# Flanged ball nut for 32 x 10 screws

## Who needs it
Builders of handling and transport axes buy our screws cut to length and assemble the axis themselves. They need a flanged ball nut that is sold without a screw, kept in stock and ready to fit.

## Goals
- Carry 5 kN at 1,000 rpm for 2,000 hours, and 45 kN at standstill, in either direction.
- Axial play on the screw: 0.08 mm at most.
- Run at -10 to +70 °C among dust and metal chips, and keep its grease.
- Take grease in service through an M6 nipple (DIN 71412), reached from the side.
- Go onto the screw by hand without losing anything from inside. Whatever protects it in transport comes off without tools, with less than 50 N.

## Limits
- Fitted length 70 mm; height between bed and table 66 mm.
- Mass as shipped: 0.7 kg.
- 6,000 a year. Works cost 45 euros, with the tools spread over three years.

## What it must fit
- **Screw:** 32 x 10 mm, right-hand, with a gothic groove for 6.35 mm balls on a 32 mm ball circle. Crest 30.5 mm, root 25.5 mm. The end journal is 20 mm in diameter and 80 mm long.
- **Housing:** through bore 50 H7, with four M8 threads on a 65 mm circle, 30 degrees above and below the horizontal on each side. The nut is pushed in from one side, so all that lies behind the flange must pass the bore.

## Our shop
We are a precision turning and milling shop. Our grinder cannot follow a helix, and we do not turn hardened steel.

## Design

## What the thrust asks of the balls

The screw fixes the balls (6.35 mm), their circle (32 mm) and the lead (10 mm). I choose how many carry, and how they get back.

- **Life:** 2,000 h at 1,000 rpm is 120 million turns. At 5 kN that needs a dynamic rating of 5 x 120^(1/3) = 24.7 kN.
- **Standstill:** 45 kN, either way.
- **Room:** the barrel has a radius of 25 mm and the track's bottom lies at 19.2 mm. That leaves 5.8 mm of wall, less than one ball.

## Getting the balls back inside a 50 mm bore

| Option | Sized at the limits | Result |
|---|---|---|
| Return tube over the barrel | 19.2 + 6.7 mm of channel = 25.9 mm radius, before any wall | Will not enter the bore |
| Long hole in the wall, deflectors at the ends | 5.8 mm of wall for a 6.35 mm ball | No room |
| One-turn inserts in windows through the wall | The front insert spans the flange's seat | Cuts the seat |
| **One-turn inserts in blind pockets, from inside** | About 2.0 mm of barrel left behind them | Chosen |
| Two circuits | Two thirds of an estimated 53 kN = 35 kN | Too weak |
| Four circuits, 90 degrees apart | 3 x 12.5 + 18.3 + 3 + 15 = 73.8 mm | Too long |
| Three circuits, returns in a row | Pockets 18.3 mm high need a pitch of two leads: 40 + 18.3 + 3 + 15 = 76.3 mm | Too long; side forces add up |
| **Three circuits, 120 degrees apart** | 63 mm over the caps | Chosen |

The spacing of 120 degrees also lets the balls' side forces cancel. The pitch is one and a third leads, 13.33 mm, so a third of a turn stays empty between circuits.

Each circuit is about 106 mm long. Sixteen balls fill 101.6 mm and leave about 4 mm; a seventeenth does not fit. Of the 48 balls about 34 carry. At 45 kN each takes 45,000 / (34 x sin 45° x cos 5.7°) = 1,880 N.

## A hard track without a helix grinder

The usual route is to case-harden and then grind the track. We cannot grind a helix, and sending it out works against the cost target. The body is therefore 31CrMoV9, which nitrides without a quench and so moves little. The track is finished soft, as the last cut. Only the barrel (49.98 mm) and the flange seat are ground afterwards. The price is a transport grade of nut, which suits these axes.

The groove is a gothic arch of 3.35 mm radius, 0.53 ball diameters, with contact at 45 degrees. At each side of a return the track flares to the channel's size, so that a ball takes up load by degrees.

## Steel left around the pockets

In the grinding relief, two pockets overlap lengthwise. The ring there has 1,034 mm². Two pockets of 144 mm² and at most 127 mm² of track, part of which falls within the pockets, leave more than 600 mm², so 45 kN gives a mean below 75 MPa. The local peak behind a pocket is estimated at 210 MPa, still to be tested.

The outer pockets run past the body's shoulders. A pilot of 47.6 x 2.5 mm at each end closes them with 1.5 mm of steel and also centres the cap.

The flange is 80 mm across, 60 mm over its flats and 11 mm thick. Four M8 screws at 25 N m clamp with 4 x 25 / (0.2 x 0.008) = 62 kN, more than the 45 kN that can pull on them. The grease port sits in the round rim between two bolt holes, so it faces sideways. It feeds the bottom of the front circuit's track, where no ball touches.

## Lifting a ball over the crest

The insert's channel raises the ball by 2.6 mm, which clears the crest by 0.175 mm. Two keys on the insert lie in empty turns of the track and hold the channel in line with it. A 1.5 mm spring pin, driven in from an end face, holds each insert.

## Keeping grease in and chips out

A flat ring cannot seal a groove. The wiper's lip therefore has the screw's cross-section, up to 0.2 mm tight, and must sit in phase with the thread. The short insert pins stand 1.3 mm out of the end faces, and the wiper lies flat between the cap's bosses only with its one hole over the pin.

The cap squeezes the wiper's rim from 1.5 to 1.3 mm. Its screw bosses stand on the steel, so the screws cannot squeeze further. At 49.6 mm the cap passes the housing's bore.

## Shipping a nut without its screw

Without a core the balls fall inward. A 25 mm sleeve, just under the screw's root, keeps them in. Its 20.1 mm bore slips over the journal, and the fitter turns the nut across onto the thread.

A moulded sleeve with half a degree of draft would taper 0.8 mm on the radius over 94 mm, while the sleeve lies only 0.25 mm under the root. Drawn bar, faced and drilled, keeps its diameter. Steel would add about 86 g and use up nearly all the mass allowance, so it is aluminium.

A wire clip at each end sits in a groove 1 mm deep, half the wire. The groove's wall stops the nut, rather than friction.

## Pieces, materials and processes at 6,000 a year

| Piece | Count | Material | Process | What it asks of the shape |
|---|---|---|---|---|
| Nut body | 1 | 31CrMoV9 | Turn, mill, nitride, grind | Track open at both ends; relief at the flange |
| Return insert | 3 | PA6-GF30 | Injection mould | Channel open along the pull; thick corners cored |
| End cap | 2 | Acetal | Injection mould | Draft; screw holes along the pull |
| Wiper | 2 | PU rubber | Press in a two-part mould | Thin lip, ridge of less than a turn |
| Sleeve | 1 | 6061-T6 | Turn, mill two grooves | Chamfered ends |
| Clip | 2 | Spring steel | Bend on a wire former | Inside radius 3 mm |

The glass filling keeps the insert stiff at 70 °C, where plain PA6 softens. Caps, wipers and inserts each serve every position, so three moulds make seven pieces.

Bought: 48 balls in 100Cr6, eight M2 x 8 pan-head screws, two spring pins 1.5 x 6 and one 1.5 x 18, and an M6 set screw that plugs the port.

## Putting it together

1. Push the inserts into their pockets from the bore and drive in the pins: the long one and a short one from the rear, a short one from the front.
2. Gauge the track, pick the size group of balls, and lay them in grease.
3. Push in the sleeve.
4. Add wipers, caps and screws (0.1 N m, thread locker).
5. Plug the port and snap on the clips.

## Check against the brief

| Target | Verdict |
|---|---|
| 5 kN, 1,000 rpm, 2,000 h | To be tested. Estimated rating 26.1 kN: (26.1 / 5)³ = 142 million turns, 2,370 h |
| 45 kN at standstill | To be tested. Estimated 53 kN, or 49 kN if the screw can tilt |
| Play 0.08 mm | To be tested along the whole track; 0.05 mm intended, set by the ball group |
| -10 to +70 °C, chips, grease kept | To be tested |
| M6 nipple from the side | Met: M6 thread, 7.5 mm deep, in the flange's round rim |
| Length 70, height 66 mm | Met: 63 and 60 mm |
| 0.7 kg shipped | Met: 0.60 kg |
| Fitted by hand; protection off under 50 N | To be tested; a clip should pull off at about 30 N |
| Screw and housing | Met: track for 6.35 mm balls on the 32 mm circle, 33.5 mm bore over the 30.5 mm crest, sleeve bore 20.1 x 92 mm for the 20 x 80 mm journal; barrel 50 g6, rear cap 49.6 mm, four 8.4 mm holes on the 65 mm circle |
| 45 euros at 6,000 a year | Not costed. The unground track and shared mouldings serve it; before release the piece costs must be added up, with the tools spread over 18,000 nuts |

Weak spots that stay open:
- The track is not ground after hardening, and the nut has no preload.
- Near the static rating the ball's contact reaches almost to the track's edge. Its distance from the edge must be worked out for the steepest contact angle under load.
- Only 0.8 mm of steel remains between an outer pocket and the pilot's outside. First nuts must be checked for cracks there after nitriding.
- A load can drive the nut backwards, so the machine needs a brake, and the data sheet must ask for one.
- Run off the bare end of a screw, the nut loses its balls. The axis needs end stops, and the fitting instructions must say that the sleeve goes back on the journal before the nut comes off.

design.py (build123d, millimetres) builds the pieces and their assembly, and ends with product, the parts list, where each made piece names the folder of its shop programs. Its other words: bodies: what moves as one, the first standing still; joins: how the copies of a body hold; joints: a tree, each at 0 in the pose drawn; after: joints that move first; holds_by: the pair that keeps a setting, or hand, or load; loose: taken away before the rest moves; flexible: thin and springy; rattles: tumbles in a closed room; stops: copies that meet at the end of a range; order: each copy with the way it comes from, and how far; show: about six seconds of the product at work; stands: false if it is held, hung or bolted down; mounted: what a wall, door or bench holds; comes_out: pulls right out; part_of: the larger machine; yearly: how many are made in a year; spec: the ratings, loads, sizes and flows of such a product.

FILE: design.py
"""Flanged ball screw nut 32 x 10, right-hand, with three ball circuits, on its transport sleeve."""

from bisect import bisect
from itertools import accumulate
from math import asin, cos, degrees, pi, radians, sin, sqrt, tan

from build123d import *


# Ball track (ISO 3408); it takes its maker's screw 32 x 10, of the same arch, with a crest of 30.5 and a root of 25.5
lead = 10
ball_circle = 32
ball_d = 6.35
screw_crest_d = 30.5
bore_d = 33.5
bore_chamfer = 0.5
flank_r = 3.35  # gothic arch of 0.53 ball diameters
contact_angle = 45  # with the play taken up
axial_play = 0.05  # on the screw, without preload; each nut is gauged and gets the size group of balls that gives it
helix_room = 0.01  # a side: the arch is drawn along the axis, and the balls cross it at the lead angle
circuits, circuit_balls = 3, 16
circuit_turn = 360 / circuits  # from one return to the next, so that the balls' side forces cancel
circuit_pitch = lead * (1 + circuit_turn / 360)
run_in_angle, run_in_d, run_in_lift = 42, 14, 0.1  # the track flares to the channel's size at each side of a return
blunt_start, blunt_sweep, blunt_r, blunt_depth, blunt_tool_d = 190, 55, 18.3, 3, 16  # the thin end of the land is cut back

# Nut body; its origin is the middle of the bore, and +x points to the middle insert
body_d, body_length = 49.98, 43  # 50 g6 of DIN 69051, for a housing bore of 50 H7
flange_d, flange_flats, flange_t, corner_r = 80, 60, 11, 3
spigot_d, spigot_h = 51.4, 1  # clear of the heads of M8 socket screws
pilot_d, pilot_h, pilot_chamfer = 47.6, 2.5, 0.3  # at each end: centres the cap, and closes the outer pocket
edge_chamfer = 0.5
relief_w, relief_depth, relief_r, relief_slope = 2.5, 0.3, 0.6, 15  # DIN 509 E, for the grinding wheel
bolt_circle, bolt_angle, bolt_hole_d = 65, 30, 8.4  # the circle of DIN 69051, but four holes for M8 (ISO 273, fine), to which the housing is tapped
bolt_sink_d = 9.2
port_d, port_thread, port_depth = 6, 7.5, 9  # M6 for a DIN 71412 grease nipple, in the rim between two bolt holes
port_core_d, port_feed_d, plug_length, plug_sunk = 5, 2, 6, 0.2
screw_d, screw_length, screw_circle, screw_angle = 2, 8, 44, 75  # ISO 7045 M2
screw_core_d, screw_thread, screw_depth = 1.6, 4.5, 6
end_z = body_length / 2
face_z = end_z + pilot_h
flange_z = end_z - spigot_h
seat_z = flange_z - flange_t
port_z = flange_z - flange_t / 2
relief_ramp = relief_depth / tan(radians(relief_slope))

# Return insert, one a circuit, pinned in a pocket that is cut from inside the bore, so the barrel has no windows; +x points to its back
pocket_d, pocket_span, pocket_x = 22.5, 2.5, 11.7
insert_h, insert_foot, insert_play = 18, 12, 0.02  # its back bears on the pocket
pocket_h = insert_h + 0.3
insert_inner_r = screw_crest_d / 2 + 0.35  # reaches past the balls' centres
key_start, key_sweep = 25, 35  # degrees round the axis
channel_r, channel_rise = 3.35, 2.6
channel_wall_h = 4
channel_half_angle, channel_ramp, channel_crossing, channel_step = 36, 27, 64, 3  # degrees round the axis
insert_wall = 1.5
hollow_corners = [(2.3, 5.5), (9, 0.8), (9, 7.5), (2.3, 7.5)]
pin_d, pin_r, pin_grip, pin_hole_depth = 1.5, 21, 3, 3.3  # ISO 8752, driven in from an end face
short_pin, long_pin = 6, 18  # the short ones stand out of the faces and index the wipers
draft = 1

# End cap, alike at both ends; its origin lies on the body's shoulder
cap_d, cap_h, cap_edge = 49.6, 7, 0.6  # passes through the housing's bore
cap_wall, cap_fit, cap_seam = 1.8, 0.05, 0.1  # the skirt's thin edge is a light push on the pilot
nose_d, nose_h, nose_bore, nose_edge = 38, 10, 31.2, 0.4
nose_t, collar_d, boss_d, screw_hole_d = 0.9, 40.6, 4.4, 2.4
inner_round = 0.5

# Wiper, alike at both ends, with the cap's origin
lip_z, lip_t = 9, 2
lip_bite, lip_relief = 0.2, 0.5  # the lip's edge presses on the screw all round, and the cone behind it stands clear
wiper_tip_d, wiper_root_d, wiper_knee_h, wiper_wall = 33.4, 37.4, 4.6, 1.5
rim_d, rim_t, rim_squeeze, rim_play = 45.6, 1.5, 0.2, 0.1
ridge_sweep = 325  # degrees from the middle insert
ridge_lift = circuits * lead - end_z  # whole leads, so the lip stays in phase with the track
notch_w, notch_depth, notch_angle = 0.8, 0.5, 198
lip_room = 0.3  # between cone and cap, for the lip to give

# Wire clip, pushed from the side into its groove; +x points to its loop
wire_d = 2
clip_bend_r = 2 * wire_d  # the tightest bend that spring wire takes
loop_r, loop_reach = 6.5, 22
grip_end, leg_flare, leg_length = 120, 30, 7
clip_preload = 2  # degrees that the loop is bent further than it sits
front_clip_z, front_clip_angle = 35, 12
rear_clip_z, rear_clip_angle = -46, 8

# Transport sleeve
sleeve_d, sleeve_length = 25, 94  # just under the screw's root
sleeve_front, sleeve_chamfer = 37.5, 0.6  # from the middle of the nut
sleeve_bore, sleeve_floor, mouth_chamfer = 20.1, 2, 0.3  # the bore centres it on the screw's 20 mm journal
groove_d, groove_w = sleeve_d - wire_d, wire_d + 0.1  # half the wire deep, so that no push along the sleeve lifts a clip out
groove_angle, groove_end, groove_tool_d = 10, grip_end + 2, 16  # the grooves run out under the clips' legs
sleeve_rear = sleeve_front - sleeve_length

MIN_Z = (Align.CENTER, Align.CENTER, Align.MIN)
grip_r = (groove_d + wire_d) / 2
grip_start = degrees(asin((loop_r + clip_bend_r) / (grip_r + clip_bend_r)))
loop_straight = loop_reach - loop_r - (grip_r + clip_bend_r) * cos(radians(grip_start))
leg_bend = grip_end + leg_flare - 90
flank_shift = flank_r - ball_d / 2
flank_centre = Vector(ball_circle / 2 - flank_shift * cos(radians(contact_angle)), axial_play / 4 + helix_room - flank_shift * sin(radians(contact_angle)))
screw_angles = [screw_angle + 90 * k for k in range(4)]
port_mouth = Plane.YZ.offset(flange_d / 2).location * Pos(0, port_z)
both_ways = [Rot(0, 0, 0), Rot(180, 0, 0)]
insert_places = [Pos(0, 0, k * circuit_pitch) * Rot(0, 0, k * circuit_turn) for k in (-1, 0, 1)]
# Where the pins end in their inserts; the middle one comes from the rear
pin_tips = [place * way * Pos(pin_r, 0, insert_h / 2 - pin_grip) for place, way in zip(insert_places, [both_ways[k] for k in (1, 1, 0)])]


def polar(r, angle, z=0):
    return Vector(r * cos(radians(angle)), r * sin(radians(angle)), z)


bolt_places = [polar(bolt_circle / 2, side + turn, flange_z) for side in (0, 180) for turn in (-bolt_angle, bolt_angle)]


def track_z(angle):
    """Height of the track at an angle from the middle insert."""
    return lead * (angle / 360 - 0.5)


def flank_half_width(r):
    """Half the width of the gothic groove at a radius."""
    return flank_centre.Y + sqrt(flank_r**2 - (r - flank_centre.X) ** 2)


def ball_centre(angle):
    """The middle circuit: along the track, and in the insert back by one lead over the screw's crest."""
    across = min(max(angle / channel_crossing + 0.5, 0), 1)
    climbed = min(max((channel_half_angle - abs(angle)) / channel_ramp, 0), 1)
    r = ball_circle / 2 + channel_rise * sin(climbed * pi / 2) ** 2
    return polar(r, angle, track_z(angle) + lead * cos(across * pi / 2) ** 2)


def ball_places():
    """All balls, evenly spaced along their circuits and placed as on the screw; on the sleeve they lie 0.3 looser, and those in the returns may drop onto it"""
    path = [ball_centre((k / 10 + channel_half_angle) % 360 - channel_half_angle) for k in range(3601)]
    run = [0, *accumulate((b - a).length for a, b in zip(path, path[1:]))]
    circuit = [path[bisect(run, run[-1] * k / circuit_balls) - 1] for k in range(circuit_balls)]
    return [(insert * Pos(place)).position for insert in insert_places for place in circuit]


def track_helix(start, turn):
    """The track's centre line, from one angle through so many degrees."""
    return Rot(0, 0, start) * Helix(lead, lead * turn / 360, ball_circle / 2, center=(0, 0, track_z(start)), mode=Mode.PRIVATE)


def round_thread(r, start, turn):
    """A round bead along the track."""
    helix = track_helix(start, turn)
    with BuildPart() as thread:
        with BuildSketch(Plane(helix @ 0, polar(1, start), polar(1, start + 90))):
            Circle(r)
        sweep(path=helix, is_frenet=True)
    return thread.part


def track_turn():
    """One turn of the gothic groove, from the middle insert."""
    mouth = ball_circle / 2
    bottom = flank_centre.X + sqrt(flank_r**2 - flank_centre.Y**2)
    a, b = (mouth, flank_half_width(mouth)), (mouth, -flank_half_width(mouth))
    with BuildPart() as turn:
        with BuildSketch(Plane.XZ):
            with BuildLine():
                RadiusArc(a, (bottom, 0), flank_r)
                RadiusArc((bottom, 0), b, flank_r)
                Line(b, a)
            make_face()
        sweep(path=Helix(lead, lead, mouth, mode=Mode.PRIVATE), is_frenet=True)
    return turn.part


def make_nut_body():
    turn, run_in_r = track_turn(), run_in_d / 2 - channel_r * cos(radians(contact_angle))
    with BuildPart() as body:
        with BuildSketch(Plane.XY.offset(seat_z)) as outline:
            Circle(flange_d / 2)
            Rectangle(flange_d + 2, flange_flats, mode=Mode.INTERSECT)
            fillet(outline.vertices().filter_by(lambda v: abs(v.Y) > 1), corner_r)
        extrude(amount=flange_t)
        chamfer(body.edges().filter_by(Plane.XY), edge_chamfer)
        with BuildSketch(Plane.XZ) as barrel:
            r, pilot_r = body_d / 2, pilot_d / 2
            Polygon((0, -face_z), (pilot_r, -face_z), (pilot_r, -end_z), (r, -end_z),
                    (r, seat_z - relief_w), (r - relief_depth, seat_z - relief_w + relief_ramp), (r - relief_depth, seat_z),
                    (spigot_d / 2, seat_z), (spigot_d / 2, end_z), (pilot_r, end_z), (pilot_r, face_z), (0, face_z), align=None)
            levels = [level.sort_by(Axis.X) for level in barrel.vertices().filter_by(lambda v: v.X > 1).group_by(Axis.Y)]
            chamfer(levels[0] + levels[-1], pilot_chamfer)
            chamfer([levels[1][-1], levels[-2][-1]], edge_chamfer)
            fillet(levels[-3][0], relief_r)
        revolve(axis=Axis.Z)
        with Locations(*bolt_places):
            CounterSinkHole(bolt_hole_d / 2, bolt_sink_d / 2, flange_t, 90)
        # Bore, cap screws and the land's blunt end, from both faces
        faces = [way * Pos(0, 0, face_z) for way in both_ways]
        with Locations(*faces):
            CounterSinkHole(bore_d / 2, bore_d / 2 + bore_chamfer, face_z, 90)
            with PolarLocations(screw_circle / 2, len(screw_angles), screw_angle):
                Hole(screw_d / 2, screw_thread)
                Hole(screw_core_d / 2, screw_depth)
        with BuildSketch(*[Plane(face) for face in faces]):
            SlotArc(Edge.make_circle(blunt_r - blunt_tool_d / 2, start_angle=blunt_start, end_angle=blunt_start + blunt_sweep), blunt_tool_d)
        extrude(amount=-blunt_depth, mode=Mode.SUBTRACT)
        # Grease port, which opens at the bottom of the front circuit's track, where no ball touches
        with Locations(port_mouth):
            Hole(port_d / 2, port_thread)
            Hole(port_core_d / 2, port_depth)
            Hole(port_feed_d / 2, flange_d / 2)
        # Pockets and pin holes for the inserts
        with BuildSketch(*[Plane(place * Pos(pocket_x, 0)) for place in insert_places]):
            SlotCenterToCenter(pocket_span, pocket_d, rotation=90)
        extrude(amount=pocket_h / 2, both=True, mode=Mode.SUBTRACT)
        with Locations(*pin_tips):
            Cylinder(pin_d / 2, face_z, align=MIN_Z, mode=Mode.SUBTRACT)
        # The track, and its six run-ins, where the balls take up their load by degrees
        with Locations(*[(0, 0, track_z(360 * k)) for k in range(-circuits, circuits + 1)]):
            add(turn, mode=Mode.SUBTRACT)
        run_in = Pos(polar(ball_circle / 2 + run_in_lift - run_in_r, run_in_angle, track_z(run_in_angle))) * Rot(0, 0, run_in_angle + 180)
        with Locations(*[place * way * run_in for place in insert_places for way in both_ways]):
            Torus(run_in_r, channel_r, mode=Mode.SUBTRACT)
    return body.part


def return_channel():
    """The S-shaped channel of the middle circuit: a U that opens toward the axis."""
    lip = polar(channel_r, 90 - 2 * draft)
    foot = lip + polar(channel_wall_h, 180 - 2 * draft)
    reach = channel_half_angle + 4 * channel_step
    with BuildPart() as channel:
        for angle in range(-reach, reach + 1, channel_step):
            heading = ball_centre(angle + 0.01) - ball_centre(angle - 0.01)
            outward = heading.cross(Vector(1, 0, 0)).cross(heading)
            with BuildSketch(Plane(ball_centre(angle), outward, heading)):
                with BuildLine():
                    ThreePointArc(lip, (channel_r, 0), (lip.X, -lip.Y))
                    Polyline((lip.X, -lip.Y), (foot.X, -foot.Y), foot, lip)
                make_face()
        loft()
    return channel.part


def insert_blank():
    """A key at each side lies in an empty turn of the track: the two keep the channel in line with it."""
    key, top = round_thread(ball_d / 2, -key_start - key_sweep, key_sweep), pocket_x + pocket_d / 2
    with BuildPart() as blank:
        with BuildSketch(Plane(origin=(pocket_x, 0, 0))):
            SlotCenterToCenter(pocket_span, pocket_d - 2 * insert_play, rotation=90)
        extrude(amount=pocket_h, both=True)
        with Locations(*both_ways):
            add(key)
        with BuildSketch(Plane.XZ):
            foot_z = insert_h / 2 + (top - insert_foot) * tan(radians(draft / 2))
            Polygon((insert_foot, -foot_z), (top, -insert_h / 2), (top, insert_h / 2), (insert_foot, foot_z), align=None)
        extrude(amount=pocket_d, both=True, mode=Mode.INTERSECT)
    return blank.part


def insert_hollows():
    """The two thick corners are cored out from the back."""
    with BuildPart() as hollows:
        with BuildSketch(Plane.YZ.offset(pocket_x + pocket_d / 2)) as outline:
            with PolarLocations(0, 2):
                Polygon(*hollow_corners, align=None)
            fillet(outline.vertices(), insert_wall / 2)
        extrude(amount=-pocket_d / 2, taper=draft)
        Cylinder(insert_inner_r + insert_wall, pocket_h, mode=Mode.SUBTRACT)
    return hollows.part


def make_return_insert():
    blank, channel, hollows = insert_blank(), return_channel(), insert_hollows()
    with BuildPart() as insert:
        add(blank)
        Cylinder(insert_inner_r, pocket_h, mode=Mode.SUBTRACT)
        add([channel, hollows], mode=Mode.SUBTRACT)
        # A pin hole in each end, so that it goes in either way up
        with Locations(*[way * Pos(pin_r, 0, insert_h / 2) for way in both_ways]):
            Hole(pin_d / 2, pin_hole_depth)
    return insert.part


def make_end_cap():
    lean = tan(radians(draft))
    skirt_r, seat_r, roof, foot = cap_d / 2 - cap_wall, (pilot_d + cap_fit) / 2, cap_h - cap_wall, pilot_h + rim_t - rim_squeeze
    with BuildPart() as cap:
        # Skirt, face and nose; the skirt fits the body's pilot, and the nose runs on inside as a collar that clamps the wiper's rim
        with BuildSketch(Plane.XZ) as section:
            Polygon((skirt_r, pilot_h), (seat_r, pilot_h), (seat_r, cap_seam), (cap_d / 2, cap_seam), (cap_d / 2 - cap_h * lean, cap_h),
                    (nose_d / 2 + (nose_h - cap_h) * lean, cap_h), (nose_d / 2, nose_h), (nose_bore / 2, nose_h), (nose_bore / 2, nose_h - nose_t),
                    (wiper_tip_d / 2 + lip_room, nose_h - nose_t), (wiper_root_d / 2, wiper_knee_h), (wiper_root_d / 2, foot),
                    (collar_d / 2, foot), (collar_d / 2 + (roof - foot) * lean, roof), (skirt_r - (roof - pilot_h) * lean, roof), align=None)
            levels = [level.sort_by(Axis.X) for level in section.vertices().group_by(Axis.Y)]
            root, shoulder = levels[-3]
            chamfer(levels[0][0], pilot_chamfer)
            fillet(levels[-4], inner_round)
            fillet(shoulder, cap_edge)
            fillet([root, levels[-1][-1]], nose_edge)
        revolve(axis=Axis.Z)
        # Screw bosses, which also keep the wiper from turning
        with BuildSketch(Plane.XY.offset(pilot_h)):
            with PolarLocations(screw_circle / 2, len(screw_angles), screw_angle):
                Circle(boss_d / 2)
        extrude(amount=roof - pilot_h, taper=-draft)
        with Locations((0, 0, cap_h)):
            with PolarLocations(screw_circle / 2, len(screw_angles), screw_angle):
                Hole(screw_hole_d / 2, cap_h - pilot_h)
    return cap.part


def make_wiper():
    ridge = round_thread(ball_d / 2 + lip_bite, 0, ridge_sweep)
    edge_r, cone_r, under_lip = screw_crest_d / 2 - lip_bite, screw_crest_d / 2 + lip_relief, lip_z - lip_t
    with BuildPart() as wiper:
        # The lip's edge has the screw's cross-section: it reaches into the groove, and runs on the crest for the rest of the turn
        with Locations((0, 0, ridge_lift)):
            add(ridge)
        with Locations((0, 0, under_lip)):
            Cylinder(cone_r, lip_t, align=MIN_Z, mode=Mode.INTERSECT)
        with BuildSketch(Plane.XZ):
            Polygon((wiper_root_d / 2 - wiper_wall, pilot_h), (rim_d / 2, pilot_h), (rim_d / 2, pilot_h + rim_t), (wiper_root_d / 2, pilot_h + rim_t),
                    (wiper_root_d / 2, wiper_knee_h), (wiper_tip_d / 2, lip_z), (edge_r, lip_z), (edge_r, under_lip), (cone_r, under_lip), align=None)
        revolve(axis=Axis.Z)
        # Notches for the cap's bosses, and one hole for the body's pin: it lies flat only in phase with the track
        with BuildSketch(Plane.XY.offset(pilot_h)):
            with PolarLocations(screw_circle / 2, len(screw_angles), screw_angle):
                Circle(boss_d / 2 + rim_play)
            with Locations(polar(pin_r, circuit_turn)):
                Circle(pin_d / 2 + rim_play)
        extrude(amount=rim_t, mode=Mode.SUBTRACT)
        # Chip notch across the lip's face
        with BuildSketch(Plane.XY.offset(lip_z)):
            with PolarLocations(cone_r, 1, notch_angle):
                Rectangle(ball_d, notch_w, align=(Align.MAX, Align.CENTER))
        extrude(amount=-notch_depth, mode=Mode.SUBTRACT)
    return wiper.part


def make_sleeve():
    with BuildPart() as sleeve:
        Cylinder(sleeve_d / 2, sleeve_length, rotation=(0, 0, 180), align=MIN_Z)
        chamfer(sleeve.edges().sort_by(Axis.Z)[-1], sleeve_chamfer)
        chamfer(sleeve.edges().sort_by(Axis.Z)[0], mouth_chamfer)
        Cylinder(sleeve_bore / 2, sleeve_length - sleeve_floor, align=MIN_Z, mode=Mode.SUBTRACT)
        with BuildSketch(*[Plane.XY.offset(z - sleeve_rear) for z in (front_clip_z, rear_clip_z)]):
            SlotArc(Edge.make_circle((groove_d + groove_tool_d) / 2, start_angle=-groove_end, end_angle=groove_end), groove_tool_d)
        extrude(amount=groove_w / 2, both=True, mode=Mode.SUBTRACT)
    return sleeve.part


def clip_line():
    """The wire's centre line, from the tip of one leg to the tip of the other."""
    with BuildLine() as line:
        loop = CenterArc((loop_reach - loop_r, 0), loop_r, 0, 90)
        straight = PolarLine(loop @ 1, loop_straight, 180)
        neck = JernArc(straight @ 1, straight % 1, clip_bend_r, grip_start - 90)
        grip = JernArc(neck @ 1, neck % 1, grip_r, grip_end - grip_start)
        knee = JernArc(grip @ 1, grip % 1, clip_bend_r, -leg_bend)
        PolarLine(knee @ 1, leg_length, 180 - leg_flare)
        mirror(about=Plane.XZ)
    return line.wire()


def make_clip():
    line = clip_line()
    with BuildPart() as clip:
        with BuildSketch(Plane(line @ 0, z_dir=line % 0)):
            Circle(wire_d / 2)
        sweep(path=line)
    return clip.part


def make_ball():
    with BuildPart() as ball:
        Sphere(ball_d / 2)
    return ball.part


def make_cap_screw():
    """ISO 7045 M2: pan head with a cross recess."""
    head_d, head_h, band_h, recess_w, recess_t = 4, 1.6, 0.7, 2.2, 0.5
    with BuildPart() as screw:
        with BuildSketch(Plane.XZ):
            with BuildLine():
                Polyline((0, head_h), (0, -screw_length), (screw_d / 2, -screw_length), (screw_d / 2, 0), (head_d / 2, 0), (head_d / 2, band_h))
                TangentArc((0, head_h), (head_d / 2, band_h), tangent=(1, 0))
            make_face()
        revolve(axis=Axis.Z)
        for plane in (Plane.XZ, Plane.YZ):
            with BuildSketch(plane):
                Polygon((-recess_w / 2, head_h), (-recess_t / 2, band_h / 2), (recess_t / 2, band_h / 2), (recess_w / 2, head_h), align=None)
            extrude(amount=recess_t / 2, both=True, mode=Mode.SUBTRACT)
    return screw.part


def make_port_plug():
    """ISO 4026 M6: set screw with a hexagon socket."""
    socket_af, socket_depth, point = 3, 2.5, 0.6
    with BuildPart() as plug:
        with BuildSketch():
            Circle(port_d / 2)
        extrude(amount=-plug_length)
        chamfer(plug.edges().sort_by(Axis.Z)[0], point)
        with BuildSketch():
            RegularPolygon(socket_af / 2, 6, major_radius=False)
        extrude(amount=-socket_depth, mode=Mode.SUBTRACT)
    return plug.part


def make_spring_pin(length):
    """ISO 8752, as driven in; its slot faces -x."""
    wall, slot, taper = 0.3, 0.2, 0.35
    with BuildPart() as pin:
        Cylinder(pin_d / 2, length, align=MIN_Z)
        chamfer(pin.edges().filter_by(GeomType.CIRCLE), taper, wall / 2, reference=pin.faces().filter_by(GeomType.CYLINDER)[0])
        Hole(pin_d / 2 - wall)
        Box(pin_d, slot, length, align=(Align.MAX, Align.CENTER, Align.MIN), mode=Mode.SUBTRACT)
    return pin.part


axis_z = flange_flats / 2
on_axis = Pos(0, 0, axis_z) * Plane.XZ.location
nut_ends = [on_axis * way * Pos(0, 0, end_z) for way in both_ways]
balls = ball_places()

if __name__ == "__main__":
    insert, cap, wiper, clip, ball, screw = make_return_insert(), make_end_cap(), make_wiper(), make_clip(), make_ball(), make_cap_screw()
    pin = make_spring_pin(short_pin)
    assembly = Compound(children=[
        on_axis * make_nut_body(),  # Nut body-1
        *[on_axis * place * insert for place in insert_places],  # Return insert
        *[on_axis * tip * pin for tip in pin_tips[::2]],  # Short pin
        on_axis * pin_tips[1] * make_spring_pin(long_pin),  # Long pin-1
        *[on_axis * Pos(place) * ball for place in balls],  # Ball
        *[end * wiper for end in nut_ends],  # Wiper
        *[end * cap for end in nut_ends],  # End cap
        *[end * Pos(polar(screw_circle / 2, a, cap_h)) * screw for end in nut_ends for a in screw_angles],  # Cap screw
        on_axis * port_mouth * Pos(0, 0, -plug_sunk) * make_port_plug(),  # Port plug-1
        on_axis * Pos(0, 0, sleeve_rear) * Rot(0, 0, groove_angle) * make_sleeve(),  # Transport sleeve-1
        on_axis * Pos(0, 0, front_clip_z) * Rot(0, 0, front_clip_angle) * clip,  # Clip-1
        on_axis * Pos(0, 0, rear_clip_z) * Rot(0, 0, rear_clip_angle) * clip,  # Clip-2
    ])

front, rear = [0, -1, 0], [0, 1, 0]
front_loop, rear_loop = ([cos(radians(a)), 0, sin(radians(a))] for a in (front_clip_angle, rear_clip_angle))
run_off = end_z + nose_h - sleeve_rear
clip_pull, show_turns = 32, 2
back_travel = front_clip_z - wire_d / 2 - end_z - nose_h
pins = ["Short pin-1", "Long pin-1", "Short pin-2"]


def way_in(place):
    """From its seat toward the nut's axis, and out at the front."""
    inward = (on_axis * Pos(0, 0, place.Z)).position - (on_axis * Pos(place)).position
    return [list(inward), [0, -2 * face_z, 0]]


product = {
    "name": "Flanged ball screw nut 32 x 10 on its transport sleeve",
    "yearly": 6000,
    "part_of": "ball screw feed axis",
    "stands": False,
    "mounted": ["Nut body-1"],
    "pieces": {
        "Nut body": {"folder": "nut_body", "material": "nitriding steel 31CrMoV9", "finish": "steel"},  # hardened without a quench, as the grinder follows no helix
        "Return insert": {"folder": "return_insert", "material": "PA6-GF30", "finish": "black plastic"},
        **{name: {"bought": f"slotted spring pin ISO 8752 {pin_d} x {length}", "material": "spring steel", "finish": "oiled spring steel"}
           for name, length in (("Short pin", short_pin), ("Long pin", long_pin))},
        "Ball": {"bought": f"BALL {ball_d}", "material": "bearing steel 100Cr6", "rattles": True},  # they roll uncaged round closed circuits
        "Wiper": {"folder": "wiper", "material": "rubber PU", "finish": "#55522a rubber"},
        "End cap": {"folder": "end_cap", "material": "acetal (POM)", "finish": "black plastic"},
        "Cap screw": {"bought": f"ISO7045 M{screw_d}x{screw_length}", "finish": "stainless steel"},  # set with thread locker at 0.1 N m
        "Port plug": {"bought": f"ISO4026 M{port_d}x{plug_length}"},  # set flush in thread sealant
        "Transport sleeve": {"folder": "sleeve", "material": "aluminium 6061-T6", "finish": "aluminium"},
        "Clip": {"folder": "clip", "material": "spring steel", "finish": "blackened steel", "flexible": True},
    },
    "bodies": {"nut": ["Nut body-1"], "sleeve": ["Transport sleeve-1", "Clip-1"], "rear clip": ["Clip-2"]},
    # Clip-1 pulls off just as Clip-2 does, and is joined here because it stays on while the nut is fitted
    "joins": [["Clip-1", "Transport sleeve-1", "snap"],
              *[[name, held, "press"] for k, name in enumerate(pins) for held in ("Nut body-1", f"Return insert-{k + 1}")]],
    "joints": [
        # The rear clip is pulled off the sleeve, not off the nut, and is laid aside before the sleeve moves
        {"name": "unclip", "type": "slide", "on": "nut", "moves": "rear clip", "at": [0, -rear_clip_z, axis_z], "axis": rear_loop,
         "range": [0, clip_pull], "loose": True, "holds_by": ["Clip-2", "Transport sleeve-1"]},
        {"name": "feed", "type": "turn-slide", "on": "nut", "moves": "sleeve", "at": [0, 0, axis_z], "axis": front,
         "range": {"slide": [-back_travel, run_off]}, "comes_out": True, "after": {"unclip": clip_pull}},
    ],
    "stops": [{"joint": "feed.slide", "at": -back_travel, "between": ["Clip-1", "End cap-1"]}],
    # Grease holds the balls until the sleeve is in
    "order": [
        {"put": ["Nut body-1"]},
        *[{"put": [f"Return insert-{k + 1}"], "path": way_in((place * Pos(insert_foot, 0)).position)} for k, place in enumerate(insert_places)],
        {"put": pins[:2], "from": rear, "travel": long_pin},
        {"put": pins[2:], "from": front, "travel": short_pin},
        *[{"put": [f"Ball-{k + 1}"], "path": way_in(place)} for k, place in sorted(enumerate(balls), key=lambda b: -b[1].X**2 - b[1].Y**2)],
        {"put": ["Transport sleeve-1"], "from": front, "travel": sleeve_length},
        *[step for k, side in enumerate((front, rear)) for step in (
            {"put": [f"Wiper-{k + 1}"], "from": side, "travel": 40},
            {"put": [f"End cap-{k + 1}"], "from": side, "travel": 40},
            {"put": [f"Cap screw-{4 * k + n}" for n in range(1, 5)], "from": side, "travel": 20})],
        {"put": ["Port plug-1"], "from": [1, 0, 0], "travel": 10},
        {"put": ["Clip-1"], "from": front_loop, "travel": clip_pull},
        {"put": ["Clip-2"], "from": rear_loop, "travel": clip_pull},
    ],
    "show": [{"move": {"unclip": clip_pull}, "seconds": 1},
             {"move": {"feed.turn": 360 * show_turns, "feed.slide": lead * show_turns}, "seconds": 2.5, "steady": True},
             {"move": {"feed.turn": 0, "feed.slide": 0}, "seconds": 2, "steady": True},
             {"move": {"unclip": 0}, "seconds": 1}],
    "spec": {
        # Only body, flange and bolt circle are those of ball nut 32: its housing is tapped for four M8 at 30 degrees, not for the standard's six
        "mates": [["Nut body-1", "ball nut 32"], ["Nut body-1", f"PCD {bolt_circle}"], ["Nut body-1", "M6"]],
        "size": [flange_d, sleeve_length, flange_flats],
        "grams": 600,
        # The static rating acts either way, and through 34 balls rather than at one point
        "loads": [{"on": "Nut body-1", "newtons": 53100, "way": rear, "at": [0, 0, axis_z + ball_circle / 2 + ball_d / 2]}],
    },
}
